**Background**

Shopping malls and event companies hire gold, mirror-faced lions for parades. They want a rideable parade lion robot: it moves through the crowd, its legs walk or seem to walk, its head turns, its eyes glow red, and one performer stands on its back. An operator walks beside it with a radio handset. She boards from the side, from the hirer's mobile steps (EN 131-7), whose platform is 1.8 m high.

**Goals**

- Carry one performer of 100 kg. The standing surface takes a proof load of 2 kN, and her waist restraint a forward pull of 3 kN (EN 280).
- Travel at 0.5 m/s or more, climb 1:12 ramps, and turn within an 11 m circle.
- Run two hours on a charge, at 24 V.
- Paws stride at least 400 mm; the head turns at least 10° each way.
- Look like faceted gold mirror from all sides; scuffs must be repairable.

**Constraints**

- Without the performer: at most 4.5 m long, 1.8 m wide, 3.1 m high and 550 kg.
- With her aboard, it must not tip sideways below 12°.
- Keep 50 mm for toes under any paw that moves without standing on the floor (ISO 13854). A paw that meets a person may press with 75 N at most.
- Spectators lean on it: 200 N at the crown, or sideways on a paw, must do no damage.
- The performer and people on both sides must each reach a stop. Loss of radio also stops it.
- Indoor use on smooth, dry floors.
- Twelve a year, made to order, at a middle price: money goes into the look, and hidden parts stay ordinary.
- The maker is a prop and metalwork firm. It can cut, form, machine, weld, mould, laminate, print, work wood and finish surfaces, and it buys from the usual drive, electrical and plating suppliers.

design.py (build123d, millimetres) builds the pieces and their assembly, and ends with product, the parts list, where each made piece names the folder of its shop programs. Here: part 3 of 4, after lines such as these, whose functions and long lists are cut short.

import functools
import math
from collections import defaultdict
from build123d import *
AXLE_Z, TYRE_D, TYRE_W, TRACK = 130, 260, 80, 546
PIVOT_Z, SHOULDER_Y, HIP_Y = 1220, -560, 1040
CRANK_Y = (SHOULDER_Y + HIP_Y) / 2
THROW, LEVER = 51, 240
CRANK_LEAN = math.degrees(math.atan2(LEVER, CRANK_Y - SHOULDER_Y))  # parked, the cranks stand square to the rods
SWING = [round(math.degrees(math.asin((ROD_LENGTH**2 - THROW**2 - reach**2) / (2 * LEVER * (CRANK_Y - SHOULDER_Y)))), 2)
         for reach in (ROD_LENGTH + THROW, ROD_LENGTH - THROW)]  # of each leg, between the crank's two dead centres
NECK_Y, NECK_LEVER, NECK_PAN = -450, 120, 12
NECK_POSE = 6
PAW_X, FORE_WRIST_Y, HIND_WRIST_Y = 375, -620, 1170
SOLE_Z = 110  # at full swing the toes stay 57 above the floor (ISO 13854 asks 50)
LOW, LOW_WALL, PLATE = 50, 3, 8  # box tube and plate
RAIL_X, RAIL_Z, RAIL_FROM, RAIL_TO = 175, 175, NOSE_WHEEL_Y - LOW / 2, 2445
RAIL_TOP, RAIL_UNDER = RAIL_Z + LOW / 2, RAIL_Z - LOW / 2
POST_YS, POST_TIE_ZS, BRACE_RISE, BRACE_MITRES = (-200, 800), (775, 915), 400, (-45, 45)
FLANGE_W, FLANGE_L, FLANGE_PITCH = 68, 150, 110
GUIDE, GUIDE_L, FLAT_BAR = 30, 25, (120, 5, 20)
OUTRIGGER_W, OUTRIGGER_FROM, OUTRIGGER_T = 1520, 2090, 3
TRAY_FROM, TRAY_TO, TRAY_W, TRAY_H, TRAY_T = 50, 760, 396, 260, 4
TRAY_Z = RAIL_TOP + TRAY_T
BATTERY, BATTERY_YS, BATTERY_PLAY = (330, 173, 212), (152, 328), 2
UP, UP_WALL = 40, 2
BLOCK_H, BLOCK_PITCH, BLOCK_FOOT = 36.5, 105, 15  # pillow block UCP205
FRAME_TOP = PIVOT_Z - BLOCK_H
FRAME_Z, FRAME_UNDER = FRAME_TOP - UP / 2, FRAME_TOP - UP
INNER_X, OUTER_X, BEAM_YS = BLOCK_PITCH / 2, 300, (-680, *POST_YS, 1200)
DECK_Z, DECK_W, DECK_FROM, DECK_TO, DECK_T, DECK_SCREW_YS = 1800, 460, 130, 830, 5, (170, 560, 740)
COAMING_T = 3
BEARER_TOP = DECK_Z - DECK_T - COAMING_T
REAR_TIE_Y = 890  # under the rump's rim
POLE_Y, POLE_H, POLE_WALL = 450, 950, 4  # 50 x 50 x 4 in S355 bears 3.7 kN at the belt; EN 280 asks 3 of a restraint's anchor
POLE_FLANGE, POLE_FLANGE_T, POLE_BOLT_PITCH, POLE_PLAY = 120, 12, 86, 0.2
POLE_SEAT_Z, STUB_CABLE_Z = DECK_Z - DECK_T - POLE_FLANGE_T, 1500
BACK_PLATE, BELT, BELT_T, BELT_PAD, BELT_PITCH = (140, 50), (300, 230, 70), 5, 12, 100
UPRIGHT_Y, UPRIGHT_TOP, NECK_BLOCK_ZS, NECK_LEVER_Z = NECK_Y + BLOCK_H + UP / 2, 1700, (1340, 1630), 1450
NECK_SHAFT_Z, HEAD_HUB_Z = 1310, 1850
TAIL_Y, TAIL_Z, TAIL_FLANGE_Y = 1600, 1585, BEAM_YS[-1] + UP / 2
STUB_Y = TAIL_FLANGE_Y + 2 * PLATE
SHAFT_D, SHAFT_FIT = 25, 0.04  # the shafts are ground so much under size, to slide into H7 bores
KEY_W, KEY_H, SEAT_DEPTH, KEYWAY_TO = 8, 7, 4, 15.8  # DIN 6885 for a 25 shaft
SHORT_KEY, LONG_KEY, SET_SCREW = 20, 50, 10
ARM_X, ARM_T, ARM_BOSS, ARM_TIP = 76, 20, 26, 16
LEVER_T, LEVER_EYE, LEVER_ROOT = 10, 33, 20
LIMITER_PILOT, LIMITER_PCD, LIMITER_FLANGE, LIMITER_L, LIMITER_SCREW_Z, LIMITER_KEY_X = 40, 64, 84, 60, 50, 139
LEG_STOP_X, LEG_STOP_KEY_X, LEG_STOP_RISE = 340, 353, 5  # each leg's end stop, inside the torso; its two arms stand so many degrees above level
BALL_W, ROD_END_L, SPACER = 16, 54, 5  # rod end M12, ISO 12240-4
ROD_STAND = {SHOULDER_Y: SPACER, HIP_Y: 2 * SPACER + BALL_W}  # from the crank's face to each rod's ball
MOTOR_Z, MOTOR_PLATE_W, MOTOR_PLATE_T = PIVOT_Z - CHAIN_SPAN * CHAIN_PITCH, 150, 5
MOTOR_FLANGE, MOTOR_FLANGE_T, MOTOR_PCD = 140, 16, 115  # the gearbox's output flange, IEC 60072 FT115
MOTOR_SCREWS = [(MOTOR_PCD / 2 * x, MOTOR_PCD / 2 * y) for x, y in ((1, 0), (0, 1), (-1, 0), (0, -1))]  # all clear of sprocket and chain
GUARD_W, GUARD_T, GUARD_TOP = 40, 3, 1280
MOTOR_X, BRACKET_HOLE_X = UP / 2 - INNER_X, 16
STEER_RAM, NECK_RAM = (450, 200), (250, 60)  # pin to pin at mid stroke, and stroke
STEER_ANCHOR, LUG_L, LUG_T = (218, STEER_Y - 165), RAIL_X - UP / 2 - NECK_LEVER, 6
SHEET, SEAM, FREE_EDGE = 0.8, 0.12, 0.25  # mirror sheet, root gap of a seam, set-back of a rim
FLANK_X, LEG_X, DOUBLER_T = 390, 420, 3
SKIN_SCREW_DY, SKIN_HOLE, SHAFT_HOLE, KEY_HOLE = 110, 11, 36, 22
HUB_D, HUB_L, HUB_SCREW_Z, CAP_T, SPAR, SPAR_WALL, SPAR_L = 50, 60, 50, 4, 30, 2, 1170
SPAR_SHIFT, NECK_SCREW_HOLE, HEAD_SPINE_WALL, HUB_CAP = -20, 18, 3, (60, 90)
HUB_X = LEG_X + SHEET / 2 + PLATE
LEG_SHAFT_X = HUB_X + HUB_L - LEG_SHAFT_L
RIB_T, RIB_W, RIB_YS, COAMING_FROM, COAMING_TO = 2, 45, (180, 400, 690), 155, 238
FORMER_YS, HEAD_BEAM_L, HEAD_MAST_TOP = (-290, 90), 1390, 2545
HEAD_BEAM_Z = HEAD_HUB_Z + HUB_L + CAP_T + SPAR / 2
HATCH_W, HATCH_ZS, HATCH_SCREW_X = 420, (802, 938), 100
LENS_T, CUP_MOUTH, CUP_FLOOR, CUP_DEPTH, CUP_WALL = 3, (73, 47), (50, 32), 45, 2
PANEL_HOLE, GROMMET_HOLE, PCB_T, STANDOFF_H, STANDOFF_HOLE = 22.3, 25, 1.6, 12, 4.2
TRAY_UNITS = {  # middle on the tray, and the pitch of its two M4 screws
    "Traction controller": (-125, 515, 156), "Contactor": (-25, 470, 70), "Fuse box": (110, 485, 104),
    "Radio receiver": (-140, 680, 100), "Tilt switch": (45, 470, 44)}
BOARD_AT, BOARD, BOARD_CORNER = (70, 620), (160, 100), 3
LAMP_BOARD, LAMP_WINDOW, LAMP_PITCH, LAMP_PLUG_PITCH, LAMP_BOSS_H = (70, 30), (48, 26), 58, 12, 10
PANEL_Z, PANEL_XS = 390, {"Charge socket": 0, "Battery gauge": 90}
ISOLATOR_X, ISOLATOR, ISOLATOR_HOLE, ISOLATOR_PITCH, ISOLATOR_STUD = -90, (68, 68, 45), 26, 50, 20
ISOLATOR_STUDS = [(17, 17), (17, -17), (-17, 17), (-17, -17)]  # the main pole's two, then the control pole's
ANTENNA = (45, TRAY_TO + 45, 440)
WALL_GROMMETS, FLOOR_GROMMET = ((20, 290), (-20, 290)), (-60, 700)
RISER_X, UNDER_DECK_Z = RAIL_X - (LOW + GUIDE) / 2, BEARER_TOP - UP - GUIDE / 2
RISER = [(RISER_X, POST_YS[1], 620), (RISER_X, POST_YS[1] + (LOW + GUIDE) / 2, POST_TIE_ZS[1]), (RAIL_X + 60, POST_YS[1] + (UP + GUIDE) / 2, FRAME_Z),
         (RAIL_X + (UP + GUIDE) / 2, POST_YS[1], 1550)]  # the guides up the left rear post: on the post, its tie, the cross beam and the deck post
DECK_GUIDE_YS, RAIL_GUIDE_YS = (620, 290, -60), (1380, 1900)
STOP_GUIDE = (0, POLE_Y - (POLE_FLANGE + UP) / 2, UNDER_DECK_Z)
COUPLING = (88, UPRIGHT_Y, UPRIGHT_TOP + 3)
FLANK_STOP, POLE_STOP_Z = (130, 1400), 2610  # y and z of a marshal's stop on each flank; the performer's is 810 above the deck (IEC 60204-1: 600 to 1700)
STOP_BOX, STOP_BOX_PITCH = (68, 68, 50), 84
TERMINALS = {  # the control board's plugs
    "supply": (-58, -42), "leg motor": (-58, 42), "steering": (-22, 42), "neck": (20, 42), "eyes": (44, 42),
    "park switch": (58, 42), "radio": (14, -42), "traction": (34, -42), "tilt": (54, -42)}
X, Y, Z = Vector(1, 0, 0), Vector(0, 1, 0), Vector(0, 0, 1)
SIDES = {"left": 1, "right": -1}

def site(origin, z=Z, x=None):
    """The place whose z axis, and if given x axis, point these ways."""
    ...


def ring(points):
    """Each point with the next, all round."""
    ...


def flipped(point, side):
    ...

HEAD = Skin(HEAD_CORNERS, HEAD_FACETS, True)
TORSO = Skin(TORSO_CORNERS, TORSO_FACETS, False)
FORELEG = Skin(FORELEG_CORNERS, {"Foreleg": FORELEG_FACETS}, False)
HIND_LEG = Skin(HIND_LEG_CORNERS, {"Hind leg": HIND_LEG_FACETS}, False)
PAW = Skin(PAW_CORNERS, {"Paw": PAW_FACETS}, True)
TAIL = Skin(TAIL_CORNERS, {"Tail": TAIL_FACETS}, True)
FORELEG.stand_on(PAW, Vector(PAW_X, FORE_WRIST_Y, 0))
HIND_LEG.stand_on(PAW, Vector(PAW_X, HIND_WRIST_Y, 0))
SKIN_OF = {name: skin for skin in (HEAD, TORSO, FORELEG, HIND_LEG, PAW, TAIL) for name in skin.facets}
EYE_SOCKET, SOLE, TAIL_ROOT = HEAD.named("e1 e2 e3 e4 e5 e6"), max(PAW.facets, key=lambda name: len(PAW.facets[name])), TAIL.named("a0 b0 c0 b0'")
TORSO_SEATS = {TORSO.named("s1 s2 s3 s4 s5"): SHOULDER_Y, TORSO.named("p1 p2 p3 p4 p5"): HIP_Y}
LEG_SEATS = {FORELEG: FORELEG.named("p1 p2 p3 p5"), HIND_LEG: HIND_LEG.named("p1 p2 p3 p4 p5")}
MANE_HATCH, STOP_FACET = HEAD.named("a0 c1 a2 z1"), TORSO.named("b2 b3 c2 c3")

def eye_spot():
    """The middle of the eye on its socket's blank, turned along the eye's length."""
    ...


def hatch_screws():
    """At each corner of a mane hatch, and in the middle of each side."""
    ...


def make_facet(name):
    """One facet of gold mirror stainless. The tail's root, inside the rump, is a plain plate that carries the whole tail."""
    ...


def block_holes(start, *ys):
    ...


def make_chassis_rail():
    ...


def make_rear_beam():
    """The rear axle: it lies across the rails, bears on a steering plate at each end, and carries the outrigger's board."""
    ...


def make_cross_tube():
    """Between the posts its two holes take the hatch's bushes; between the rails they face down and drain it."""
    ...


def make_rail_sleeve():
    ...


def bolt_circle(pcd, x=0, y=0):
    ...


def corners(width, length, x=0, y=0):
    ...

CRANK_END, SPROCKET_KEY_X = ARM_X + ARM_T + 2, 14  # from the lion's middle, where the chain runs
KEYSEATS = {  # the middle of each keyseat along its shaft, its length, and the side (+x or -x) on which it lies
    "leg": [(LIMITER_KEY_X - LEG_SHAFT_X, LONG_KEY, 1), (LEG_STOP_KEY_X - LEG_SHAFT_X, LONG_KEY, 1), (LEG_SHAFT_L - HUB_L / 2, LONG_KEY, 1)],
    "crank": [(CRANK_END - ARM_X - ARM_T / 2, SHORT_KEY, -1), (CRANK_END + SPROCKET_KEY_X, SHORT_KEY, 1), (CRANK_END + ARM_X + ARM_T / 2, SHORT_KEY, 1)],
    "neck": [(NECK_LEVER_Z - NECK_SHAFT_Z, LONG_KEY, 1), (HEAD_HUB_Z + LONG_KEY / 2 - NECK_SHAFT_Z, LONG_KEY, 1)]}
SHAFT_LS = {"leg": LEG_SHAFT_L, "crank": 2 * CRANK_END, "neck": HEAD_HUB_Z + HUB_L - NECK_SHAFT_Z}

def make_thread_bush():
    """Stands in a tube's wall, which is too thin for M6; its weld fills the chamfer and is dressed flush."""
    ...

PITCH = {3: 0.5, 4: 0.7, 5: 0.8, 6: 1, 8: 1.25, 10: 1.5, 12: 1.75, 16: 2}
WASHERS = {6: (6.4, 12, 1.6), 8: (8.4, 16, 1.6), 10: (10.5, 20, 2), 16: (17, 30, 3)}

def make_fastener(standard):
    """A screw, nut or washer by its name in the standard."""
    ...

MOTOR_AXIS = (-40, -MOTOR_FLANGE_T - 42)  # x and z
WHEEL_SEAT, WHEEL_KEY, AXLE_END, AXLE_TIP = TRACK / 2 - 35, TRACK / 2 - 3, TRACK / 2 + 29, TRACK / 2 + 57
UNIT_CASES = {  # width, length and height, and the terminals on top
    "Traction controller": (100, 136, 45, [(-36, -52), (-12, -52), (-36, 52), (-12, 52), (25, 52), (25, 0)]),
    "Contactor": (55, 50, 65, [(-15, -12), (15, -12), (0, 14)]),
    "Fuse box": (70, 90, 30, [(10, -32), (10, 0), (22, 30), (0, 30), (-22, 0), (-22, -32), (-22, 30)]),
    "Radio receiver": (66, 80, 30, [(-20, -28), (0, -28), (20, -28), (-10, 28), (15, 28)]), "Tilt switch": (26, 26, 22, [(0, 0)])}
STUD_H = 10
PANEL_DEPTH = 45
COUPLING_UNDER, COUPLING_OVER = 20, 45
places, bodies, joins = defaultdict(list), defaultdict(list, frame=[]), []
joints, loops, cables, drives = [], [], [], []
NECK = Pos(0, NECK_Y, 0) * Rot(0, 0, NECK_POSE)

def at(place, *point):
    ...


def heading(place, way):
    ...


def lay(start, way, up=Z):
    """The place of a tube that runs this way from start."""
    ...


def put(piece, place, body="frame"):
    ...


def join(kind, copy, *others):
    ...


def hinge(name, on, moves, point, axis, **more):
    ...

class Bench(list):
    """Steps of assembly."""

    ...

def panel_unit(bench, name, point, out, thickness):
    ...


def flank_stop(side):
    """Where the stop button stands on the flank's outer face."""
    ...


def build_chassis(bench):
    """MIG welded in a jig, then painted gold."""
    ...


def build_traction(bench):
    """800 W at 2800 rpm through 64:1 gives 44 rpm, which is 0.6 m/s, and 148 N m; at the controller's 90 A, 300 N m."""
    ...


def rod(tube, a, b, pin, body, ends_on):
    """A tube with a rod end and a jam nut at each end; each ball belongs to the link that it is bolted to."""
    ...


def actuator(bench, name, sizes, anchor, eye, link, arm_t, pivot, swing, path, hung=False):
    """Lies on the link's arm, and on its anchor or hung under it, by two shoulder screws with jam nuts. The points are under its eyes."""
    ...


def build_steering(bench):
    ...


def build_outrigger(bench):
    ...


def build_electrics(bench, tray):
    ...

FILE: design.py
def build_body_frame(bench):
    """MIG welded, painted, and bolted on the posts."""
    aside, half = Bench(), UP / 2
    upright = lambda x, y: lay((x, y, FRAME_TOP), Z, Y)
    left = aside.fit("Outer rail", lay((OUTER_X, BEAM_YS[0] - half, FRAME_Z), Y))
    beams = {y: aside.weld("Cross beam", lay((half - OUTER_X, y, FRAME_Z), X), Z, left) for y in BEAM_YS}
    right = aside.weld("Outer rail", lay((-OUTER_X, BEAM_YS[0] - half, FRAME_Z), Y), -X, *beams.values())
    spine, posts, bearers, bosses = {}, {}, [], {}
    for s, outer in ((1, left), (-1, right)):
        aside.sleeves("Frame sleeve", [(s * OUTER_X, y, FRAME_Z) for y, _ in block_holes(0, SHOULDER_Y, HIP_Y)], Z, outer)
        for bay, axis, a, b in zip(("Shoulder", "Crank", "Hip"), (SHOULDER_Y, CRANK_Y, HIP_Y), BEAM_YS, BEAM_YS[1:]):
            spine[s, bay] = aside.weld(f"{bay} spine tube", lay((s * INNER_X, a + half, FRAME_Z), Y), Z, beams[a], beams[b])
            aside.sleeves("Frame sleeve", [(s * INNER_X, y, FRAME_Z) for y, _ in block_holes(0, axis)], Z, spine[s, bay])
        for y in POST_YS:
            aside.weld("Post flange", Pos(s * RAIL_X, y, FRAME_UNDER - PLATE), -Z, beams[y])
            posts[s, y] = aside.weld("Deck post", upright(s * RAIL_X, y), Z, beams[y])
        bearers.append(aside.weld("Deck bearer", lay((s * RAIL_X, POST_YS[0] - half, BEARER_TOP - half), Y, X), Z, *(posts[s, y] for y in POST_YS)))
        aside.bushes([(s * RAIL_X, y, BEARER_TOP) for y in DECK_SCREW_YS], Z, bearers[-1])
        for y in (SHOULDER_Y, HIP_Y):
            for boss_y in (y - SKIN_SCREW_DY, y + SKIN_SCREW_DY):
                bosses[s, boss_y] = aside.weld("Skin boss", site((s * (OUTER_X + half), boss_y, FRAME_Z), X * s), X * s, outer)
    foot = aside.weld("Post flange", site((0, POLE_Y, FRAME_TOP), Z, Y), Z, spine[1, "Crank"], spine[-1, "Crank"])
    stub = aside.weld("Pole stub", lay((0, POLE_Y, FRAME_TOP + PLATE), Z, -Y), Z, foot)
    seat = aside.weld("Pole seat", Pos(0, POLE_Y, POLE_SEAT_Z), Z, stub)
    across = lambda y: lay((half - RAIL_X, y, BEARER_TOP - half), X)
    ties = [aside.weld("Deck tie", across(POLE_Y + k * (POLE_FLANGE + UP) / 2), Z, *bearers, seat) for k in (-1, 1)]
    rear_tie = aside.weld("Deck tie", across(REAR_TIE_Y), Z, *bearers)
    tie = aside.weld("Deck tie", lay((half - RAIL_X, POST_YS[0], UPRIGHT_TOP - UP), X), Y, *(posts[s, POST_YS[0]] for s in (1, -1)))
    for s in (1, -1):
        neck = aside.weld("Neck upright", upright(s * INNER_X, UPRIGHT_Y), Z, spine[s, "Shoulder"])
        aside.sleeves("Frame sleeve", [(s * INNER_X, UPRIGHT_Y, z) for z in NECK_BLOCK_ZS], -Y, neck)
        aside.weld("Neck tie", lay((s * INNER_X, UPRIGHT_Y + half, UPRIGHT_TOP - UP), Y), Z, neck, tie)
        if s > 0:
            aside.weld("Sensor bracket", Pos(Vector(COUPLING) - X * BRACKET_HOLE_X - Z * 3), Z, neck)
    aside.weld("Actuator lug", site((NECK_LEVER, NECK_Y + NECK_RAM[0], NECK_LEVER_Z + LEVER_T - LUG_T), Z, X), -Y, posts[1, POST_YS[0]], travel=600)
    mast = aside.weld("Deck post", upright(0, BEAM_YS[-1]), Z, beams[BEAM_YS[-1]])
    aside.weld("Deck tie", lay((0, REAR_TIE_Y + half, BEARER_TOP - half), Y), Z, rear_tie, mast)  # steadies the tail, and backs the rump's spine
    aside.weld("Post flange", site((0, TAIL_FLANGE_Y, TAIL_Z), Y, Z), Y, mast)
    bracket = aside.weld("Motor plate", site((MOTOR_X, CRANK_Y, MOTOR_Z), X, Y), -Z, spine[-1, "Crank"], travel=250)
    aside.weld("Chain guard", site((MOTOR_X + GUARD_W / 2 + 0.5, CRANK_Y, MOTOR_Z), Z, Y), -Z, bracket, travel=400)
    aside.weld("Sensor bracket", Pos(PARK.X - BRACKET_HOLE_X, PARK.Y, FRAME_UNDER - 3), -Z, spine[1, "Crank"])
    aside.guide(STOP_GUIDE, X, -Z, ties[0])
    aside.guide(RISER[2], Z, Y, beams[POST_YS[1]])
    aside.guide(RISER[3], Z, X, posts[1, POST_YS[1]])
    for y in DECK_GUIDE_YS:
        aside.guide((RAIL_X, y, UNDER_DECK_Z), Y, -Z, bearers[0])
    bench.take("body frame", aside, Z, 300)
    bench.fit("Grommet", site((POLE_WALL - LOW / 2, POLE_Y, STUB_CABLE_Z), -X), -X)
    for (s, y), boss in bosses.items():
        join("press", bench.fit("Leg buffer", site((s * LEG_STOP_X, y, FRAME_Z), X * s), X * s), boss)
    for s in (1, -1):
        seats = [Vector(s * RAIL_X, y + k * FLANGE_PITCH / 2, FRAME_UNDER) for y in POST_YS for k in (-1, 1)]
        bench.drive_in("Cap screw M10x30", seats, Z, path=[Z * 100, X * s * 300])
        bench.drive_in("Lock nut M10", [seat - Z * 2 * PLATE for seat in seats], -Z, path=[Z * -40, X * s * 300])


CRANK_WAY = Vector(0, math.sin(math.radians(CRANK_LEAN)), -math.cos(math.radians(CRANK_LEAN)))  # of the left crank
PARK = Vector(ARM_X + ARM_T / 2, CRANK_Y + round(THROW * CRANK_WAY.Y), PIVOT_Z - THROW - ARM_TIP - 0.5)
LEGS = {f"{name} {end}": (s, y, keyway) for name, s in SIDES.items() for end, y, keyway in (("foreleg", SHOULDER_Y, Z), ("hind leg", HIP_Y, -Z))}


def key(bench, shaft_at, seat, body):
    z, length, side = seat
    out = heading(shaft_at, X * side)
    bench.fit(f"Key 8x7x{length}", site(at(shaft_at, side * (SHAFT_D / 2 - SEAT_DEPTH), 0, z), out, heading(shaft_at, Z)), out, body, 20)


def keyed_on(bench, piece, shaft_at, seat, way, body, middle=ARM_T / 2, screw_at=ARM_T / 2):
    """A key in its seat, the piece slid over it, and a set screw on the key."""
    z, _, side = seat
    place = shaft_at * Pos(0, 0, z - middle) * Rot(0, 0, 90 - 90 * side)
    key(bench, shaft_at, seat, body)
    copy = bench.fit(piece, place, way, body, 600)
    bench.drive_in("Set screw M8x10", [at(place, SHAFT_D / 2 - SEAT_DEPTH + KEY_H + SET_SCREW, 0, screw_at)], heading(place, X), body)
    return copy


def hub_screw(bench, hub_at, body):
    bench.drive_in("Set screw M8x10", [at(hub_at, 0, (SHAFT_FIT - SHAFT_D) / 2 - SET_SCREW, HUB_SCREW_Z)], heading(hub_at, -Y), body)


def limiter_on(bench, shaft_at, x, body):
    """A leg's limiter, with the lever screwed to it at x, goes over its key from the shaft's inner end."""
    aside, place, out = Bench(), shaft_at * Pos(0, 0, x - LEG_SHAFT_X), heading(shaft_at, Z)
    aside.fit("Leg limiter", place, body=body)
    aside.fit("Leg lever", place, -out, body)
    aside.drive_in("Button screw M6x16", [at(place, *spot, 0) for spot in bolt_circle(LIMITER_PCD)], -out, body)
    key(bench, shaft_at, KEYSEATS["leg"][0], body)
    bench.take(f"{body} lever", aside, -out, 600)
    bench.drive_in("Set screw M8x10", [at(place, SHAFT_D / 2 - SEAT_DEPTH + KEY_H + SET_SCREW, 0, LIMITER_SCREW_Z)], heading(place, X), body)


def stop_on(bench, shaft_at, body):
    """A leg's end stop. When the limiter has let go, one of its arms lands on a buffer before the leg meets the torso or a tyre."""
    aside, seat, out = Bench(), KEYSEATS["leg"][1], heading(shaft_at, Z)
    hub_at, middle, tilt = shaft_at * Pos(0, 0, seat[0] - HUB_L / 2), at(shaft_at, 0, 0, LEG_STOP_X - LEG_SHAFT_X), math.radians(LEG_STOP_RISE)
    hub_copy = aside.fit("Hub", hub_at, body=body)
    for k in (-1, 1):
        aside.weld("Neck lever", site(middle, out * k, (0, k * math.cos(tilt), -math.sin(tilt))), out * k, hub_copy, body=body)
    key(bench, shaft_at, seat, body)
    bench.take(f"{body} stop", aside, out, 200)
    hub_screw(bench, hub_at, body)


def pillow_block(bench, centre, collar, up, way, body):
    """Slid on its shaft and locked there; gives the seats of its two bolts."""
    place = site(centre, collar, up.cross(collar))
    bench.step([put("Pillow block", place), put("Pillow block ring", place, body)], way, 600)
    bench.drive_in("Set screw M6x6", [at(place, 0, (SHAFT_D - SHAFT_FIT) / 2 + 6, 15.7)], up, body)
    return [at(place, k * BLOCK_PITCH / 2, BLOCK_FOOT - BLOCK_H, 0) for k in (-1, 1)]


def build_leg_drive(bench):
    """24 V 150 W at 1500 rpm through 60:1 gives 25 rpm and 30 N m; the chain is 1:1, and its sprocket slips at 15 N m."""
    # Cranks and rods lock at their dead centres, so each leg has a limiter of its own behind them. It lets go at 25 N m, either way and
    # also at rest: a paw that meets a foot or a kerb swings free between its buffers, and clicks back in when it is returned to its place.
    # The torso is its guard: the openings at the belly's ends pass no hand and lie 250 from a rod, and the way in by the neck is over 850 long.
    centre, shaft_at = Vector(0, CRANK_Y, PIVOT_Z), site((-SHAFT_LS["crank"] / 2, CRANK_Y, PIVOT_Z), X, -CRANK_WAY)
    aside, feet = Bench(), []
    aside.fit("Crankshaft", shaft_at, body="crank")
    sprocket = keyed_on(aside, "Crank sprocket", shaft_at, KEYSEATS["crank"][1], X, "crank", SPROCKET_KEY_X, 16)
    for s, seat in ((1, KEYSEATS["crank"][2]), (-1, KEYSEATS["crank"][0])):
        feet += pillow_block(aside, centre + X * s * INNER_X, X * s, Z, X * s, "crank")
        keyed_on(aside, "Crank", shaft_at, seat, X * s, "crank")
    bench.take("crankshaft", aside, Z, 800)
    hinge("crank", "frame", "crank", centre, X)
    for body, (s, y, keyway) in LEGS.items():
        aside, out, shaft_at = Bench(), X * s, site((s * LEG_SHAFT_X, y, PIVOT_Z), X * s, keyway)
        aside.fit("Leg shaft", shaft_at, body=body)
        limiter_on(aside, shaft_at, ARM_X + ARM_T + ROD_STAND[y] - SPACER - LEVER_T, body)
        feet += pillow_block(aside, (s * INNER_X, y, PIVOT_Z), out, Z, -out, body) + pillow_block(aside, (s * OUTER_X, y, PIVOT_Z), out, Z, out, body)
        stop_on(aside, shaft_at, body)
        bench.take(f"{body} shaft", aside, Z, 800)
        hinge(body, "frame", body, (s * LEG_X, y, PIVOT_Z), X, range=SWING)
    bench.bolt("Cap screw M10x70", feet, Z, BLOCK_FOOT + UP, washer=True)

    # The forelegs' levers point down and the hind legs' up, so that diagonal legs swing together.
    for body, (s, y, keyway) in LEGS.items():
        fore, out, face = y == SHOULDER_Y, X * s, X * s * (ARM_X + ARM_T)
        pin, tip = centre + face + CRANK_WAY * s * THROW, Vector(0, y, PIVOT_Z) + face - keyway * LEVER
        for point, link in ((pin, "crank"), (tip, body)):
            bench.fit("Spacer", site(point + out * (ROD_STAND[y] - SPACER), out), out, link, 30)
        a, b = (point + out * (ROD_STAND[y] + BALL_W / 2) for point in (pin, tip))
        bench.take(f"{body} rod", rod("Leg rod", a, b, X, f"{body} rod", ("crank", body)), path=[out * 5, Z * -200, Y * -1200] if fore else [out * 5, Z * 150, Y * 1200])
        bench.drive_in("Hex bolt M12x60", [b + out * BALL_W / 2], out, body)
        bench.fit("Lock nut M12", site(b - out * (BALL_W / 2 + SPACER + LEVER_T), -out), -out, body, 40)
        if not fore:  # the crank pin clamps both balls; it and every set screw go in with thread locker
            bench.drive_in("Hex bolt M12x60", [a + out * BALL_W / 2], out, "crank", [out * 70, Z * -200, out * 400])
        hinge(f"{body} rod", "crank", f"{body} rod", a, X)
        loops.append({"between": [f"{body} rod", body], "at": tuple(b), "axis": tuple(X)})

    place, hub_at = site((MOTOR_X, CRANK_Y, MOTOR_Z), X, Z), site((0, CRANK_Y, MOTOR_Z), X, -Y)
    motor = bench.step([put("Leg gearmotor", place), put("Leg gearmotor shaft", site(place.position, X, -Y), "leg drive")], -X, 400)
    bench.drive_in("Button screw M8x20", [at(place, x, y, MOTOR_PLATE_T) for x, y in MOTOR_SCREWS], X)
    bench.fit("Key 6x6x32", site(at(hub_at, 5.5, 0, 6), -Y, X), -Y, "leg drive", 20)
    clutch = bench.fit("Slip sprocket", hub_at, X, "leg drive", 60)
    bench.drive_in("Set screw M8x10", [at(hub_at, 11.5 + SET_SCREW, 0, 16)], -Y, "leg drive")
    chain = put("Chain", site(centre, X, Z))
    bench.append({"put": [chain], "in_place": "threaded"})
    hinge("leg drive", "frame", "leg drive", hub_at.position, X)
    drives.append({"joint": "leg drive", "by": motor, "rated": 30, "peak": 45, "speed": 150, "brake": True})
    bench.fit("Sensor nut", Pos(PARK.X, PARK.Y, FRAME_UNDER), path=[Y * 40, Z * -150])
    bench.fit("Park switch", Pos(PARK), -Z)
    bench.fit("Sensor nut", site((PARK.X, PARK.Y, FRAME_UNDER - 3), -Z), -Z)
    return {"follows": "crank", "drive": "leg drive", "ratio": 1, "between": [sprocket, clutch], "belt": chain}


def build_neck(bench):
    aside, shaft_at, feet = Bench(), NECK * site((0, 0, NECK_SHAFT_Z), Z, -X), []
    aside.fit("Neck shaft", shaft_at, body="head")
    arm, hub_at = Bench(), shaft_at * Pos(0, 0, KEYSEATS["neck"][0][0] - HUB_L / 2)
    arm.weld("Neck lever", hub_at * Pos(0, 0, HUB_L / 2), Z, arm.fit("Hub", hub_at, body="head"), body="head")
    key(aside, shaft_at, KEYSEATS["neck"][0], "head")
    aside.take("neck lever", arm, -Z, 600)
    hub_screw(aside, hub_at, "head")
    for z, way in zip(NECK_BLOCK_ZS, (-Z, Z)):
        feet += pillow_block(aside, (0, NECK_Y, z), Z, -Y, way, "head")
    key(aside, shaft_at, KEYSEATS["neck"][1], "head")
    bench.take("neck shaft", aside, -Y, 400)
    bench.bolt("Cap screw M10x70", feet, -Y, BLOCK_FOOT + UP, washer=True)
    bench.fit("Neck coupling", Pos(COUPLING))
    bench.fit("Sensor nut", site(Vector(COUPLING) - Z * 3, -Z), -Z, travel=40)
    top, pan = NECK_LEVER_Z + LEVER_T, [-NECK_PAN - NECK_POSE, NECK_PAN - NECK_POSE]
    hinge("neck", "frame", "head", (0, NECK_Y, NECK_BLOCK_ZS[1]), Z, range=pan)
    return actuator(bench, "neck", NECK_RAM, Vector(NECK_LEVER, NECK_Y + NECK_RAM[0], top), at(NECK, NECK_LEVER, 0, top), "head", LEVER_T, NECK.position, pan,
                    [Z * 60, Y * -60, X * 400])

class Cladding:
    """The facets of one weldment. They are set to templates of their angles and tacked edge to edge, outward from those that lie on the frame.
    The tacks are single TIG pulses on the seam, made from inside wherever the shell is still open. The sheet is welded bare, with its film
    off the back and peeled clear of every weld on the face. After the last weld the tacks, and the marks that ribs, formers, doublers and spars leave,
    are dressed flush outside and polished back to a mirror. Only then is the shell lacquered gold, before eyes, stop buttons and trim go on."""

    def __init__(self, body, *skins):
        self.copy, self.way, self.next_to, edges = {}, {}, defaultdict(list), defaultdict(list)
        for skin, place, hand in skins:
            for name in skin.facets:
                for side in skin.sides(name) if skin.symmetric else (hand,):
                    piece, depth = ("Hatch frame", (SHEET + RIB_T) / 2) if name == MANE_HATCH else (name, 0)
                    copy = self.copy[name, side] = put(piece, place * skin.place(name, side) * Pos(0, 0, -side * depth), body)
                    self.way[copy] = heading(place, flipped(skin.way_in(name), side))
                    points = [tuple(round(v) for v in at(place, *flipped(skin.point(c), side))) for c in skin.facets[name]]
                    for edge in ring(points):
                        edges[frozenset(edge)].append(copy)
        for a, b in (pair for pair in edges.values() if len(pair) == 2):
            join("weld", a, b)
            self.next_to[a].append(b)
            self.next_to[b].append(a)

    def on_former(self, former, skin, y, side):
        """Tacks the longer and squarer facets that the former crosses."""
        copies = [self.copy[name, side] for name, p, q in skin.section(y) if (q - p).length > 80 and abs(skin.normal(name).Y) < 0.4]
        join("weld", former, *copies)
        return copies

    def weld_up(self, bench, first, done=()):
        queue = list(dict.fromkeys([*done, *first]))
        for copy in queue:
            if copy not in done:
                bench.step(copy, self.way[copy], 200)
            queue += [other for other in self.next_to[copy] if other not in queue]


def build_tail(bench):
    """The mild steel stub is welded to the stainless root with 309L filler, and its flange is bolted to the one on the frame."""
    aside, skin = Bench(), Cladding("frame", (TAIL, Pos(), 1))
    root = aside.step(skin.copy[TAIL_ROOT, 1])
    stub = aside.weld("Tail stub", lay((0, STUB_Y, TAIL_Z), Y), -Y, *root)
    aside.weld("Post flange", site((0, STUB_Y - PLATE, TAIL_Z), Y, Z), -Y, stub)
    skin.weld_up(aside, [], root)
    bench.take("tail", aside, Y, 400)
    bench.bolt("Cap screw M10x30", [(s * FLANGE_PITCH / 2, STUB_Y, TAIL_Z) for s in (1, -1)], Y, 2 * PLATE)


def build_torso(bench):
    bench.fit("Belly hatch", site((0, 0, 0), Z, Y), X, travel=500)
    for y, z, out in zip(POST_YS, POST_TIE_ZS, (Y, -Y)):
        bench.drive_in("Button screw M6x16", [Vector(k * HATCH_SCREW_X, y, z) + out * (LOW / 2 + SHEET) for k in (-1, 1)], out)
    for name, s in SIDES.items():
        aside, skin, first, out = Bench(), Cladding("frame", (TORSO, Pos(), s)), [], X * s
        coaming = aside.fit("Coaming", site((s * (COAMING_FROM + COAMING_TO) / 2, (DECK_FROM + DECK_TO) / 2, BEARER_TOP + COAMING_T * (s < 0)), Z * s, out))
        for k, y in enumerate(RIB_YS, 1):
            first += skin.on_former(aside.weld(f"Torso rib {k}", site((0, y, 0), Y * -s, out), -Z, coaming), TORSO, y, s)
        skin.weld_up(aside, first)
        for facet, y in TORSO_SEATS.items():
            aside.weld("Torso doubler", site((s * (FLANK_X - SHEET / 2), y, (PIVOT_Z + FRAME_Z) / 2), -out, Y * -s), -out, skin.copy[facet, s], travel=500)
        panel_unit(aside, "Stop button", flank_stop(s).position, heading(flank_stop(s), Z), SHEET)
        bench.take(f"{name} half of the torso", aside, out, 600)
        seats = [Vector(s * (FLANK_X + SHEET / 2), y + k * SKIN_SCREW_DY, FRAME_Z) for y in TORSO_SEATS.values() for k in (-1, 1)]
        bench.drive_in("Washer M10", seats, out)  # wide, over holes that take up the errors of two weldments
        bench.drive_in("Button screw M8x20", [seat + out * WASHERS[10][2] for seat in seats], out)


def build_deck(bench):
    """Four screws clamp the pole's foot, through the deck, on its seat."""
    bench.fit("Deck", Pos(0, (DECK_FROM + DECK_TO) / 2, DECK_Z - DECK_T))
    bench.drive_in("Button screw M6x16", [(s * RAIL_X, y, DECK_Z) for s in (1, -1) for y in DECK_SCREW_YS], Z)
    aside, top = Bench(), DECK_Z + POLE_H
    pole = aside.weld("Brace pole", lay((0, POLE_Y, DECK_Z), Z, -Y), Z, aside.fit("Pole foot", Pos(0, POLE_Y, DECK_Z)))
    aside.weld("Tube cap", Pos(0, POLE_Y, top), Z, pole)
    waist = Vector(0, POLE_Y - LOW / 2, top - BELT[2] / 2)
    aside.weld("Back plate", site(waist, -Y, X), -Y, pole)
    aside.fit("Waist belt", Pos(waist - Y * PLATE), -Y)
    aside.drive_in("Button screw M6x16", [waist + X * k * BELT_PITCH / 2 for k in (-1, 1)], Y)
    box = site((-LOW / 2, POLE_Y, POLE_STOP_Z), -X, Y)
    aside.fit("Stop box", box, -X)
    aside.drive_in("Cap screw M4x8", [at(box, 0, k * STOP_BOX_PITCH / 2, 3) for k in (-1, 1)], -X)
    bench.take("waist brace", aside, Z, 250)
    seats = [Vector(x, y, DECK_Z + POLE_FLANGE_T) for x, y in corners(POLE_BOLT_PITCH, POLE_BOLT_PITCH, 0, POLE_Y)]
    bench.drive_in("Washer M10", seats, Z)
    bench.drive_in("Cap screw M10x30", [seat + Z * WASHERS[10][2] for seat in seats], Z)


def build_legs(bench):
    for body, (s, y, keyway) in LEGS.items():
        leg, wrist = (FORELEG, FORE_WRIST_Y) if y == SHOULDER_Y else (HIND_LEG, HIND_WRIST_Y)
        aside, out, shaft_at = Bench(), X * s, site((s * LEG_SHAFT_X, y, PIVOT_Z), X * s, keyway)
        skin = Cladding(body, (leg, Pos(), s), (PAW, Pos(s * PAW_X, wrist, 0), 1))
        seat = aside.step(skin.copy[LEG_SEATS[leg], s])
        doubler = aside.weld("Leg doubler", site((s * (HUB_X - PLATE), y + 30, PIVOT_Z), out, Y), out, *seat, body=body)
        hub_copy = aside.weld("Hub", site((s * HUB_X, y, PIVOT_Z), out, keyway), out, doubler, body=body)
        aside.weld("Hub cap", site((s * (HUB_X + HUB_L), y, PIVOT_Z), out), out, hub_copy, body=body)
        spar = aside.weld("Spar", lay((s * (HUB_X + SPAR / 2), wrist + SPAR_SHIFT, SOLE_Z + SHEET / 2), Z, Y), out, doubler, body=body)
        join("weld", spar, skin.copy[SOLE, 1])
        skin.weld_up(aside, [], seat)
        key(bench, shaft_at, KEYSEATS["leg"][2], body)
        bench.take(body, aside, out, 400)
        bench.step(put("Cap screw M10x30", site((s * (HUB_X + HUB_L + CAP_T), y, PIVOT_Z), out), body), out, 150)  # with thread locker


def build_head(bench):
    aside, skin, first, body, leads = Bench(), Cladding("head", (HEAD, NECK, 1)), [], "head", []
    back, hub_at = heading(NECK, Y), NECK * site((0, 0, HEAD_HUB_Z), Z, -X)
    hub_copy = aside.fit("Hub", hub_at, body=body)
    top = aside.weld("Hub cap", NECK * Pos(0, 0, HEAD_HUB_Z + HUB_L), Z, hub_copy, body=body)
    spine = aside.weld("Head spine", NECK * lay((0, FORMER_YS[0] + RIB_T / 2 + SPAR, HEAD_BEAM_Z), Y), Z, top, body=body)
    for k, (y, beam, length, way) in enumerate(zip(FORMER_YS, ("Spar", "Head beam"), (SPAR_L, HEAD_BEAM_L), (-1, 1)), 1):
        beam_y = y - way * (RIB_T + SPAR) / 2
        carriers = [aside.weld(beam, NECK * lay((-length / 2, beam_y, HEAD_BEAM_Z), X), back * way, spine, body=body)]
        if way > 0:
            carriers.append(aside.weld("Head mast", NECK * lay((0, beam_y, HEAD_BEAM_Z + SPAR / 2), Z, Y), Z, *carriers, body=body))
        for s in (1, -1):
            first += skin.on_former(aside.weld(f"Head former {k}", NECK * site((0, y, 0), Y * -s, X * s), back * way, *carriers, body=body), HEAD, y, s)
    skin.weld_up(aside, first)
    for name, s in SIDES.items():
        eye, socket, out = Bench(), NECK * HEAD.place(EYE_SOCKET, s), heading(NECK, HEAD.normal(EYE_SOCKET, s))
        spot = socket * eye_spot()
        cup_at = site(spot.position + out * (SHEET / 2 - CUP_DEPTH), out, heading(spot, X * s))
        cup = eye.fit("Lamp cup", cup_at, body=body)
        eye.fit("Lamp board", cup_at * Pos(0, 0, -PCB_T), -out, body)
        eye.drive_in("Tapping screw 2.9x9.5", [at(cup_at, k * LAMP_PITCH / 2, 0, -PCB_T) for k in (-1, 1)], -out, body)
        join("glue", eye.fit("Eye lens", spot * Pos(0, 0, s * (SHEET + LENS_T) / 2), out, body), cup, skin.copy[EYE_SOCKET, s])
        aside.take(f"{name} eye", eye, out)
        leads.append(cup_at)
    bench.take("head", aside, Z, 700)
    through_hatch = [Z * 70, heading(NECK, X * 150), heading(NECK, (0, 700, 450))]
    bench.drive_in("Cap screw M10x30", [at(hub_at, 0, 0, HUB_L + CAP_T)], Z, body, through_hatch)  # with thread locker
    hub_screw(bench, hub_at, body)
    for s in (1, -1):
        place, out = NECK * HEAD.place(MANE_HATCH, s), heading(NECK, HEAD.normal(MANE_HATCH, s))
        bench.fit(MANE_HATCH, place, out, body)
        bench.drive_in("Pan screw M3x6", [at(place, *spot, s * SHEET / 2) for spot in hatch_screws()], out, body)
    return leads


# Supply rails
#   24 V, 100 A fuse: two 12 V 100 Ah batteries in series, 16 mm2 through the fuse box and the key isolator's first pole to the contactor
#   24 V switched, 100 A: 16 mm2 from the contactor to the traction controller, and back to a way of its own in the fuse box
#   24 V switched, 20 A fuse in that way: 2.5 mm2 to the control board, which has a 15 A fuse
#   24 V, 3 A fuse: 2 x 0.75 mm2 from the fuse box and its minus bar, through the isolator's second pole, to the gauge and the radio receiver,
#     whose relay feeds the contactor's coil through the three stop buttons in series: left flank, right flank, pole, each with a plug
#   24 V, 10 A fuse, for a charger of 8 A: 2 x 2.5 mm2 from the charge socket to the fuse box and its minus bar; the socket's third pin bars the traction controller
#   12 V 1 A from the board's converter: eyes, relay coils, park switch and processor; 5 V from the processor's regulator: potentiometers
# Loads and inputs, each with its cable
#   traction motor, 90 A peak: traction controller, two 10 mm2 cores; its brake, 1 A: the controller's brake output, 2 x 0.75 mm2
#     the release lever's contact lies in series with the brake's coil, and the controller bars travel while that circuit is open
#   leg motor, 5 A when its sprocket slips: a MOSFET and shunt on the board, 2 x 2.5 mm2, up the left rear post; park switch: a board input, 3 x 0.34 mm2
#   steering and neck actuators, 3 A each: a MOSFET, shunt and reversing relay each, 5 x 0.75 mm2 with the potentiometer's three cores
#     the processor reads all three motors' currents, and switches off on an overload
#   eyes, 0.3 A: the board's eye switch, 2 x 0.22 mm2 (AWG 24) under the deck to the neck's coupling, round the neck shaft, and from lamp to lamp
#   radio, traction throttle and tilt switch: board inputs and outputs, 3 x 0.34 mm2; the receiver's antenna, outside the box: RG174
#     radio, throttle and park switch have plugs of three, four and five ways; the throttle falls to zero whenever the processor lets go of it
#   any stop button, or the loss of the radio, drops the contactor: all drives are cut and the brake sets
RED, BLACK, GREY = "red rubber", "black rubber", "grey rubber"


def cable(d, finish, *points, ends_on="frame", moved=0):
    """From point to point, each corner rounded to five diameters where there is room. The last `moved` points lie on the body ends_on."""
    points = [Vector(point) for point in points]
    body = lambda k: ends_on if k >= len(points) - moved else "frame"
    ways = [(b - a).normalized() for a, b in zip(points, points[1:])]
    room = [(b - a).length * (0.95 if k in (0, len(ways) - 1) else 0.48) for k, (a, b) in enumerate(zip(points, points[1:]))]
    through = [[body(0), points[0], ways[0]]]
    for k in range(1, len(ways)):
        reach = min(5 * d * math.tan(math.radians(ways[k - 1].get_angle(ways[k])) / 2) + d, room[k - 1], room[k])
        through += [[body(k), points[k] - ways[k - 1] * reach, ways[k - 1]], [body(k), points[k] + ways[k] * reach, ways[k]]]
    through.append([body(len(ways)), points[-1], ways[-1]])
    cables.append({"d": d, "finish": finish, "through": [[on, *([round(v, 2) for v in vector] for vector in pair)] for on, *pair in through]})


def stud(name, number):
    (x, y, _), (_, _, height, studs) = TRAY_UNITS[name], UNIT_CASES[name]
    return Vector(x + studs[number][0], y + studs[number][1], TRAY_Z + height + STUD_H)


def plug(name):
    return Vector(BOARD_AT[0] + TERMINALS[name][0], BOARD_AT[1] + TERMINALS[name][1], RAIL_TOP + STANDOFF_H + PCB_T)


def rise(point, z):
    """A terminal, and the point above or below it where its cable turns."""
    return point, Vector(point.X, point.Y, z)


def drop(point, z):
    return rise(point, z)[::-1]


def panel(name, dx, dz, lead):
    """Into the back of a device in the rear wall."""
    back = Vector(PANEL_XS[name] + dx, TRAY_TO - PANEL_DEPTH, PANEL_Z + dz)
    return back - Y * lead, back


def isolator(number, lead):
    """Onto one of its studs."""
    dx, dz = ISOLATOR_STUDS[number]
    tip = Vector(ISOLATOR_X + dx, TRAY_TO - TRAY_T - ISOLATOR[2] - ISOLATOR_STUD, PANEL_Z + dz)
    return tip - Y * lead, tip


def wire_battery_box():
    pole = lambda battery, side: Vector(side * (BATTERY[0] / 2 - 35), BATTERY_YS[battery], TRAY_Z + BATTERY[2] + 8)
    lug = lambda battery, side, way: pole(battery, side) + Z * 4 + Vector(way) * 2
    fuse, contactor, controller, radio = (functools.partial(stud, name) for name in ("Fuse box", "Contactor", "Traction controller", "Radio receiver"))
    over = lug(0, 1, Y).Z
    # Series link, plus to the fuse, minus to the controller, and on through the isolator and the contactor
    cable(8, BLACK, lug(0, 1, Y), lug(1, 1, -Y))
    cable(8, RED, lug(1, -1, Y), (-130, 375, over), (120, fuse(0).Y - 12, over), (120, fuse(0).Y, 330), fuse(0))
    cable(8, BLACK, lug(0, -1, Y), (-130, 200, over), (-161, 290, over), *drop(controller(0), over))
    cable(8, RED, *rise(fuse(1), 407), *isolator(0, 60))
    cable(8, RED, *isolator(1, 110)[::-1], *drop(contactor(0), 373))
    cable(8, RED, *rise(contactor(1), 350), (-70, 430, 350), *drop(controller(1), 350))
    # The board's plus by way of its fuse, its minus, the minus bar, and the charge socket with its inhibit lead
    cable(8, RED, *rise(contactor(1) + X * 3, 335), *drop(fuse(5), 335))
    cable(4, RED, *rise(fuse(6), 320), *drop(plug("supply") + X * 3, 320))
    cable(4, BLACK, controller(0) - Y * 2, (-172, 470, 305), (-60, 555, 305), *drop(plug("supply") - X * 3, 305))
    cable(4, BLACK, controller(0) - X * 2, (-176, 440, 300), (-100, 428, 300), (60, 428, 300), *drop(fuse(4), 300))
    cable(7, BLACK, *rise(fuse(2), 350), (130, 580, 393), (0, 640, 393), panel("Charge socket", 0, 3, 60)[1])
    cable(4, GREY, *panel("Charge socket", 0, -6, 30)[::-1], (0, 620, 365), (-100, 545, 365), controller(5) + Y * 3)
    # The control supply to the isolator and on to gauge and receiver, the contactor's coil, and the board's radio, throttle and tilt leads
    cable(4, GREY, *rise(fuse(3), 425), (-107, 600, 425), *isolator(2, 35))
    cable(4, GREY, *isolator(3, 35)[::-1], (-50, 650, 355), (50, 680, 355), *panel("Battery gauge", 0, 0, 25))
    cable(4, GREY, *rise(radio(0), 373), *isolator(3, 30))
    cable(4, GREY, *rise(radio(1), 310), *drop(contactor(2), 310))
    cable(4, GREY, *rise(radio(2), 275), *drop(plug("radio"), 275))
    cable(4, GREY, *rise(controller(5), 285), (40, 535, 285), *drop(plug("traction"), 285))
    cable(4, GREY, *rise(stud("Tilt switch", 0), 262), *drop(plug("tilt"), 262))
    # Down through the floor and forward to the transaxle
    x, y = FLOOR_GROMMET
    motor_and_brake = ((7, RED, 2, -4, 3, 345, (-68, 157)), (7, BLACK, 3, 4, 3, 332, (-45, 157)), (5, GREY, 4, 0, -5, 319, (-125, 145)))
    for d, finish, output, dx, dy, z, end in motor_and_brake:
        low = RAIL_UNDER - GUIDE / 2 - dy
        cable(d, finish, *rise(controller(output), z), (x + dx, y + dy, z), (x + dx, y + dy, low), (x + dx, 330, low), (end[0], 230, AXLE_Z), (*end, AXLE_Z))


def lay_cables(steering_case, neck_case, lamp_cups):
    wire_battery_box()

    def out_of_box(start, number):
        """Through the rear wall's grommets, in each of which up to four cables lie in a ring."""
        (x, z), angle = WALL_GROMMETS[number // 4], math.pi / 2 * number
        x, z = x + 5.5 * math.cos(angle), z + 5.5 * math.sin(angle)
        return *rise(start, z), (x, TRAY_TO - 45, z), Vector(x, TRAY_TO + 35, z)

    def up_the_post(start, number, dx, dy):
        """Five cables rise side by side through the guides on the left rear post and its tie."""
        *way, outside = out_of_box(start, number)
        low, high = (Vector(guide) + (dx, dy, 0) for guide in RISER[:2])
        return *way, outside + Y * (5 + dy), low - Z * (170 + 2 * dx), low + Z * 70, high - Z * 100, high

    *way, top = up_the_post(plug("leg motor"), 5, -7, -7)
    motor = Vector(MOTOR_X + MOTOR_AXIS[1], CRANK_Y + 225, MOTOR_Z + MOTOR_AXIS[0])
    cable(7, BLACK, *way, rise(top, motor.Z)[1], (top.X, 700, motor.Z), motor + Y * 100, motor)
    *way, top = up_the_post(plug("park switch"), 1, 7, -7)
    cable(4, GREY, *way, rise(top, 1010)[1], *drop(PARK - Z * 50, 1010))

    def over_the_frame(start, number, dx, dy):
        """On round the flange and the hind rod, up the deck post, and forward under the deck."""
        *way, top = up_the_post(start, number, dx, dy)
        beam, post = (Vector(guide) + (dx, dy, 0) for guide in RISER[2:])
        under = Vector(RAIL_X + dx, DECK_GUIDE_YS[0] + 60, UNDER_DECK_Z + dy)
        return *way, top + Z * (95 - dx), beam - Z * (70 + dx), beam + Z * 100, post - Z * 100, post + Z * (80 + dy), post + (0, -50, 130 + dy), under

    *way, under = over_the_frame(stud("Radio receiver", 3), 6, -7, 7)
    stop = lambda side, k: (at(flank_stop(side), 0, 0, -PANEL_DEPTH - 70) + Y * 5 * k, at(flank_stop(side), 0, 0, -PANEL_DEPTH) + Y * 5 * k)
    cable(5, GREY, *way, under, (under.X, DECK_GUIDE_YS[1] - 50, under.Z), (under.X, FLANK_STOP[0] + 20, 1680), *stop(1, -1))
    cable(5, GREY, *stop(1, 1)[::-1], Vector(STOP_GUIDE) + X * 70, Vector(STOP_GUIDE) - X * 70, *stop(-1, -1))
    cable(5, GREY, *stop(-1, 1)[::-1], (-120, POLE_Y, STUB_CABLE_Z), (0, POLE_Y, STUB_CABLE_Z), (0, POLE_Y, POLE_STOP_Z), (-LOW / 2, POLE_Y, POLE_STOP_Z))
    *way, under = over_the_frame(plug("neck"), 0, 0, 0)
    lead = at(neck_case, 120, 0, 64)
    cable(6, BLACK, *way, under, (under.X, DECK_GUIDE_YS[2] - 50, under.Z), (125, POST_YS[0] + 60, 1625), (135, POST_YS[0] - 50, 1622), lead + Z * 50, lead, ends_on="neck actuator", moved=2)
    *way, under = over_the_frame(plug("eyes"), 2, 7, 7)
    socket, head_plug = Vector(COUPLING) - Z * COUPLING_UNDER, Vector(COUPLING) + Z * COUPLING_OVER
    cable(4, BLACK, *way, under, (under.X, DECK_GUIDE_YS[2] - 70, under.Z), (140, POST_YS[0] + 50, 1600), (socket.X, POST_YS[0] - 30, 1600), *drop(socket, 1600))
    lamp = lambda eye, k: (at(lamp_cups[eye], k * LAMP_PLUG_PITCH / 2, 0, -60), at(lamp_cups[eye], k * LAMP_PLUG_PITCH / 2, 0, -PCB_T))
    cable(4, BLACK, *rise(head_plug, head_plug.Z + 40), (125, NECK_Y - 30, 1750), (75, NECK_Y - 130, 1770), at(NECK, -30, -100, HEAD_HUB_Z - 20), at(NECK, 40, -70, HEAD_BEAM_Z - 30),
          at(NECK, 40, -200, HEAD_BEAM_Z), *lamp(0, 1), ends_on="head", moved=5)
    cable(4, BLACK, *lamp(0, -1)[::-1], *lamp(1, 1), ends_on="head", moved=4)
    *way, outside = out_of_box(plug("steering"), 3)
    x, low = RAIL_X - LOW / 2 - 20, RAIL_Z - 7
    along_rail = [(x, 1000), (x, RAIL_GUIDE_YS[0] - 150), (RAIL_X, RAIL_GUIDE_YS[0] - 50), (RAIL_X, RAIL_GUIDE_YS[1] + 40), (RAIL_X + 60, RAIL_GUIDE_YS[1] + 80)]
    cable(6, BLACK, *way, outside + Y * 30, *((*spot, RAIL_TOP + GUIDE / 2) for spot in along_rail), (RAIL_X + 130, OUTRIGGER_FROM - 80, low),
          at(steering_case, 52, -70, 30), at(steering_case, 52, -21, 30), ends_on="steering actuator", moved=2)
    *way, outside = out_of_box(stud("Radio receiver", 4), 4)
    foot = Vector(ANTENNA) - Z * 12
    cable(3, BLACK, *way, outside + Y * 25, (foot.X, foot.Y + 15, outside.Z + 30), foot - Z * 50, foot)


def trim_rims():
    """A gold bead covers the free rims that hands and feet meet: the mane's, and the torso's round the deck and along the belly."""
    def bead(skin, a, b, place, side, body):
        p, q = skin.point(a), skin.point(b)
        way = (q - p).normalized()
        beside = way.cross(skin.normal(*skin.owner[a, b])) * 2
        cable(4, "gold", *(at(place, *flipped(end + beside, side)) for end in (p + way * 3, q - way * 3)), ends_on=body, moved=2)

    for a, b in HEAD.owner:
        if (b, a) not in HEAD.owner:
            bead(HEAD, a, b, NECK, 1, "head")
    for rim in ("d0 d1 c1 b1 b0".split(), "a6 a5 b5 c5 d5 d6".split()):
        for a, b in zip(rim, rim[1:]):
            for side in (1, -1):
                bead(TORSO, a, b, Pos(), side, "frame")


STEEL, S355, STAINLESS, GOLD_PAINT, GOLD_MIRROR = "mild steel S235", "structural steel S355", "stainless steel 304", "#b8963e paint", "gold"
MADE = {  # material and finish
    (STEEL, GOLD_PAINT): """Chassis rail, Rail sleeve, Thread bush, Rear beam, Cross tube, Post, Post brace, Post flange, Tube cap, Axle hood, Fork cheek,
        Steering plate, Actuator lug, Battery tray, Flat bar, Battery bar, Cable guide, Outrigger, Axle strap, Kingpin, Knuckle plate,
        Outer rail, Cross beam, Shoulder spine tube, Crank spine tube, Hip spine tube, Deck post, Deck bearer, Deck tie, Neck upright, Neck tie,
        Tail stub, Motor plate, Chain guard, Sensor bracket, Skin boss, Frame sleeve, Pole foot, Pole seat, Back plate""",
    (S355, GOLD_PAINT): "Brace pole, Pole stub",
    (STEEL, "zinc steel"): "Leg rod, Tie rod, Crank, Leg lever, Kingpin housing, Spacer",
    ("steel C45", "blackened steel"): "Leg shaft, Crankshaft, Neck shaft",
    (STAINLESS, "stainless steel"): f"""Torso rib 1, Torso rib 2, Torso rib 3, Coaming, Torso doubler, Leg doubler, Hub, Hub cap, Neck lever,
        Spar, Head spine, Head beam, Head mast, Head former 1, Head former 2, Hatch frame, {TAIL_ROOT}""",
    # Bare stock sheet, mirror polished on both faces. The gold is a transparent two-pack polyurethane lacquer through which the mirror shines:
    # clear adhesion primer, gold tint and clear coat, sprayed on the outside of each shell after welding and polishing, and on the loose hatches.
    (STAINLESS, GOLD_MIRROR): ", ".join(["Belly hatch", *(name for name in SKIN_OF if name != TAIL_ROOT)]),
    ("aluminium 5052-H32", GOLD_PAINT): "Battery cover, Deck",
    ("acrylic", "#ff0a32 plastic"): "Eye lens",
    ("PETG", "white plastic"): "Lamp cup",
    ("FR4", "green"): "Control board",
    ("FR4", "white"): "Lamp board",
    ("rubber PU", "black rubber"): "Leg buffer"}
MADE = {name.strip(): how for how, names in MADE.items() for name in names.split(",")}
# Kept free of lacquer: the lenses' glue lands, the ways to the hubs' bores, the belly hatch's flanges, and the mane hatches' edges and openings
MASKED = {EYE_SOCKET, *LEG_SEATS.values(), "Belly hatch", MANE_HATCH, *(HEAD.owner[b, a][0] for a, b in ring(HEAD.facets[MANE_HATCH]))}
STANDARDS = {"Cap screw": "ISO4762", "Button screw": "ISO7380", "Hex bolt": "ISO4017", "Set screw": "ISO4026", "Pan screw": "ISO7045", "Tapping screw": "TAPPING",
             "Threaded rod": "ROD", "Lock nut": "ISO7040", "Jam nut": "ISO4035", "Washer": "ISO7089"}


def standard(name):
    kind, _, size = name.rpartition(" ")
    return f"{STANDARDS[kind]} {size}" if kind in STANDARDS else None


def thread(male, d, start, end, pitch=None):
    return {"male": male, "d": d, "pitch": pitch or PITCH[d], "from": start, "to": end}


def unit(what, grams, finish, material="steel", *threads):
    return {"bought": what, "grams": grams, "finish": finish, "material": material, **({"threads": list(threads)} if threads else {})}


TRANSAXLE = "tug transaxle for 600 kg, motor 24 V 800 W 2800 rpm, helical gearbox 64:1 with differential and spring-applied brake, release lever with interlock contact"
GEARMOTOR = "DC motor 24 V 150 W with self-locking worm gearbox, size 040, 60:1, with output flange"
RAMS = {name: f"self-locking linear actuator 24 V 1000 N, stroke {stroke}, with potentiometer and end switches" for name, (_, stroke) in (("Steering", STEER_RAM), ("Neck", NECK_RAM))}
WHEEL, SMALL_WHEEL = "industrial drive wheel 260 x 80 (3.00-4), solid rubber, 300 kg, keyed 25 hub", "polyurethane wheel 120 x 40, 250 kg, on ball bearings, with axle sleeve"
PANEL_THREAD = thread(True, 22, [0, 0, 0], [0, 0, -16], 1)
SPROCKET_SCREW = lambda to: thread(False, 8, [ARM_BOSS, 0, 16], [to, 0, 16])
BOUGHT = {
    "Transaxle": unit(TRANSAXLE, 17000, "dark grey paint", "aluminium"),
    "Transaxle half shaft": unit(TRANSAXLE, 1000, "steel", "steel", thread(True, 16, [0, 0, AXLE_TIP], [0, 0, AXLE_END])),
    "Wheel rim": unit(WHEEL, 2200, "dark grey paint", "steel"), "Tyre": unit(WHEEL, 2900, "black rubber", "rubber"),
    "Small wheel": unit(SMALL_WHEEL, 650, "#3a3430 plastic", "polyurethane"), "Small wheel sleeve": unit(SMALL_WHEEL, 100, "zinc steel"),
    "Kingpin bearing cup": unit("tapered roller bearing 30204", 45, "steel"), "Kingpin bearing cone": unit("tapered roller bearing 30204", 80, "steel"),
    "Pillow block": unit("pillow block bearing UCP205, sealed", 700, "#2c5a8c paint", "cast iron"),
    "Pillow block ring": unit("pillow block bearing UCP205, sealed", 110, "steel", "steel", thread(False, 6, [0, 16.9, 15.7], [0, 12.5, 15.7])),
    "Rod end": unit("rod end M12 male, ISO 12240-4", 65, "zinc steel", "steel", thread(True, 12, [ROD_END_L, 0, 0], [21, 0, 0])),
    "Rod end ball": unit("rod end M12 male, ISO 12240-4", 25, "steel"),
    "Leg gearmotor": unit(GEARMOTOR, 5600, "grey paint", "aluminium", *(thread(False, 8, [x, y, 0], [x, y, -MOTOR_FLANGE_T - 2]) for x, y in MOTOR_SCREWS)),
    "Leg gearmotor shaft": unit(GEARMOTOR, 450, "steel"),
    "Crank sprocket": unit("sprocket 08B, 20 teeth, keyed 25 bore", 480, "blackened steel", "steel", SPROCKET_SCREW(KEYWAY_TO)),
    "Slip sprocket": unit("friction torque limiter set to 15 N m, with sprocket 08B, 20 teeth, keyed 18 bore", 800, "blackened steel", "steel", SPROCKET_SCREW(11.8)),
    "Leg limiter": unit("ball-detent torque limiter, single position, set to 25 N m, keyed 25 bore, flange with four M6", 1150, "blackened steel", "steel",
                        thread(False, 8, [ARM_BOSS, 0, LIMITER_SCREW_Z], [KEYWAY_TO, 0, LIMITER_SCREW_Z]),
                        *(thread(False, 6, [x, y, LEVER_T], [x, y, LEVER_T + 9]) for x, y in bolt_circle(LIMITER_PCD))),
    "Chain": unit("roller chain 08B, 50 links", 440, "blackened steel"),
    **{f"{name} actuator": unit(what, 1100, "dark grey paint", "aluminium") for name, what in RAMS.items()},
    **{f"{name} ram": unit(what, 300, "stainless steel") for name, what in RAMS.items()},
    "Shoulder screw": unit("shoulder screw ISO 7379 12 x 12, M10", 35, "blackened steel", "steel", thread(True, 10, [0, 0, 0], [0, 0, -16])),
    **{f"Key {size}": unit(f"parallel key DIN 6885 A {size}", grams, "steel") for size, grams in (("8x7x20", 8), ("8x7x50", 21), ("6x6x32", 9))},
    "Battery": unit("sealed lead battery 12 V 100 Ah", 30000, "black plastic", "ABS"),
    "Traction controller": unit("DC traction motor controller 24 V 90 A with monitored brake output and charge inhibit", 700, "black paint", "aluminium"),
    "Contactor": unit("main contactor 100 A, coil 24 V", 450, "black plastic", "PA6"),
    "Fuse box": unit("fuse box 24 V with a 100 A strip fuse, 10 A and 3 A blade fuses, a separate 20 A way, and a minus bar", 350, "black plastic", "PA6"),
    "Radio receiver": unit("radio receiver 24 V with safety relay", 200, "dark grey plastic", "ABS"),
    "Antenna": unit("whip antenna 433 MHz on an M12 x 1 foot, with its coaxial lead", 60, "black plastic", "PA6", thread(True, 12, [0, 0, 0], [0, 0, -12], 1)),
    "Tilt switch": unit("tilt switch 8 degrees", 40, "black plastic", "ABS"),
    "Stop button": unit("emergency stop button 22 mm, normally closed", 60, "red plastic", "PA6", PANEL_THREAD),
    "Stop box": unit("emergency stop button in a box with a guard collar, normally closed", 200, "yellow plastic", "PC"),
    "Key isolator": unit("flange-mounted key isolator switch, two poles, 24 V 100 A, with four M8 studs", 380, "black plastic", "PA6",
                         *(thread(False, 6, [x, y, 0], [x, y, -14]) for x, y in corners(ISOLATOR_PITCH, ISOLATOR_PITCH))),
    "Charge socket": unit("charging socket 24 V 10 A with drive inhibit", 40, "black plastic", "PA6", PANEL_THREAD),
    "Battery gauge": unit("panel voltmeter 22 mm, 24 V", 25, "black plastic", "PA6", PANEL_THREAD),
    "Panel nut": unit("panel nut M22 x 1", 12, "nickel", "brass", thread(False, 22, [0, 0, 0], [0, 0, 6], 1)),
    "Park switch": unit("inductive proximity switch M12 x 1, 12 V, NPN open collector, range 4 mm", 30, "nickel", "brass", thread(True, 12, [0, 0, 0], [0, 0, -45], 1)),
    "Neck coupling": unit("panel socket M12 x 1 with keyed plug, two poles, 4 A", 35, "nickel", "brass", thread(True, 12, [0, 0, 0], [0, 0, -COUPLING_UNDER], 1)),
    "Waist belt": unit("restraint belt, 3 kN, with quick-release buckle and a steel-cored back pad with two M6 threads", 700, "black plastic", "PA6",
                       *(thread(False, 6, [side * BELT_PITCH / 2, 0, 0], [side * BELT_PITCH / 2, 1 - BELT_PAD, 0]) for side in (-1, 1))),
    "Grommet": unit(f"grommet for a {GROMMET_HOLE} hole in a {TRAY_T} wall", 4, "black rubber", "rubber"),
    "Sensor nut": {"bought": "ISO4035 M12x1"}, "Standoff": {"bought": f"STANDOFF M3x{STANDOFF_H}"}}


def copies(name, shape=None):
    """Every copy of a piece; facets and standard fasteners are built from their names."""
    shape = shape or (make_facet(name) if name in SKIN_OF else make_fastener(standard(name)))
    return [place * shape for place in places[name]]


if __name__ == "__main__":
    order = Bench()
    tray = build_chassis(order)
    build_traction(order)
    steering_case = build_steering(order)
    build_outrigger(order)
    build_electrics(order, tray)
    build_body_frame(order)
    chain_couple = build_leg_drive(order)
    neck_case = build_neck(order)
    build_tail(order)
    build_torso(order)
    build_deck(order)
    build_legs(order)
    lamp_cups = build_head(order)
    lay_cables(steering_case, neck_case, lamp_cups)
    trim_rims()

    assembly = Compound(children=[
        *copies("Rear beam", make_rear_beam()),  # Rear beam
        *copies("Chassis rail", make_chassis_rail()),  # Chassis rail
        *copies("Cross tube", make_cross_tube()),  # Cross tube
        *copies("Rail sleeve", make_rail_sleeve()),  # Rail sleeve

        *copies("Thread bush", make_thread_bush()),  # Thread bush
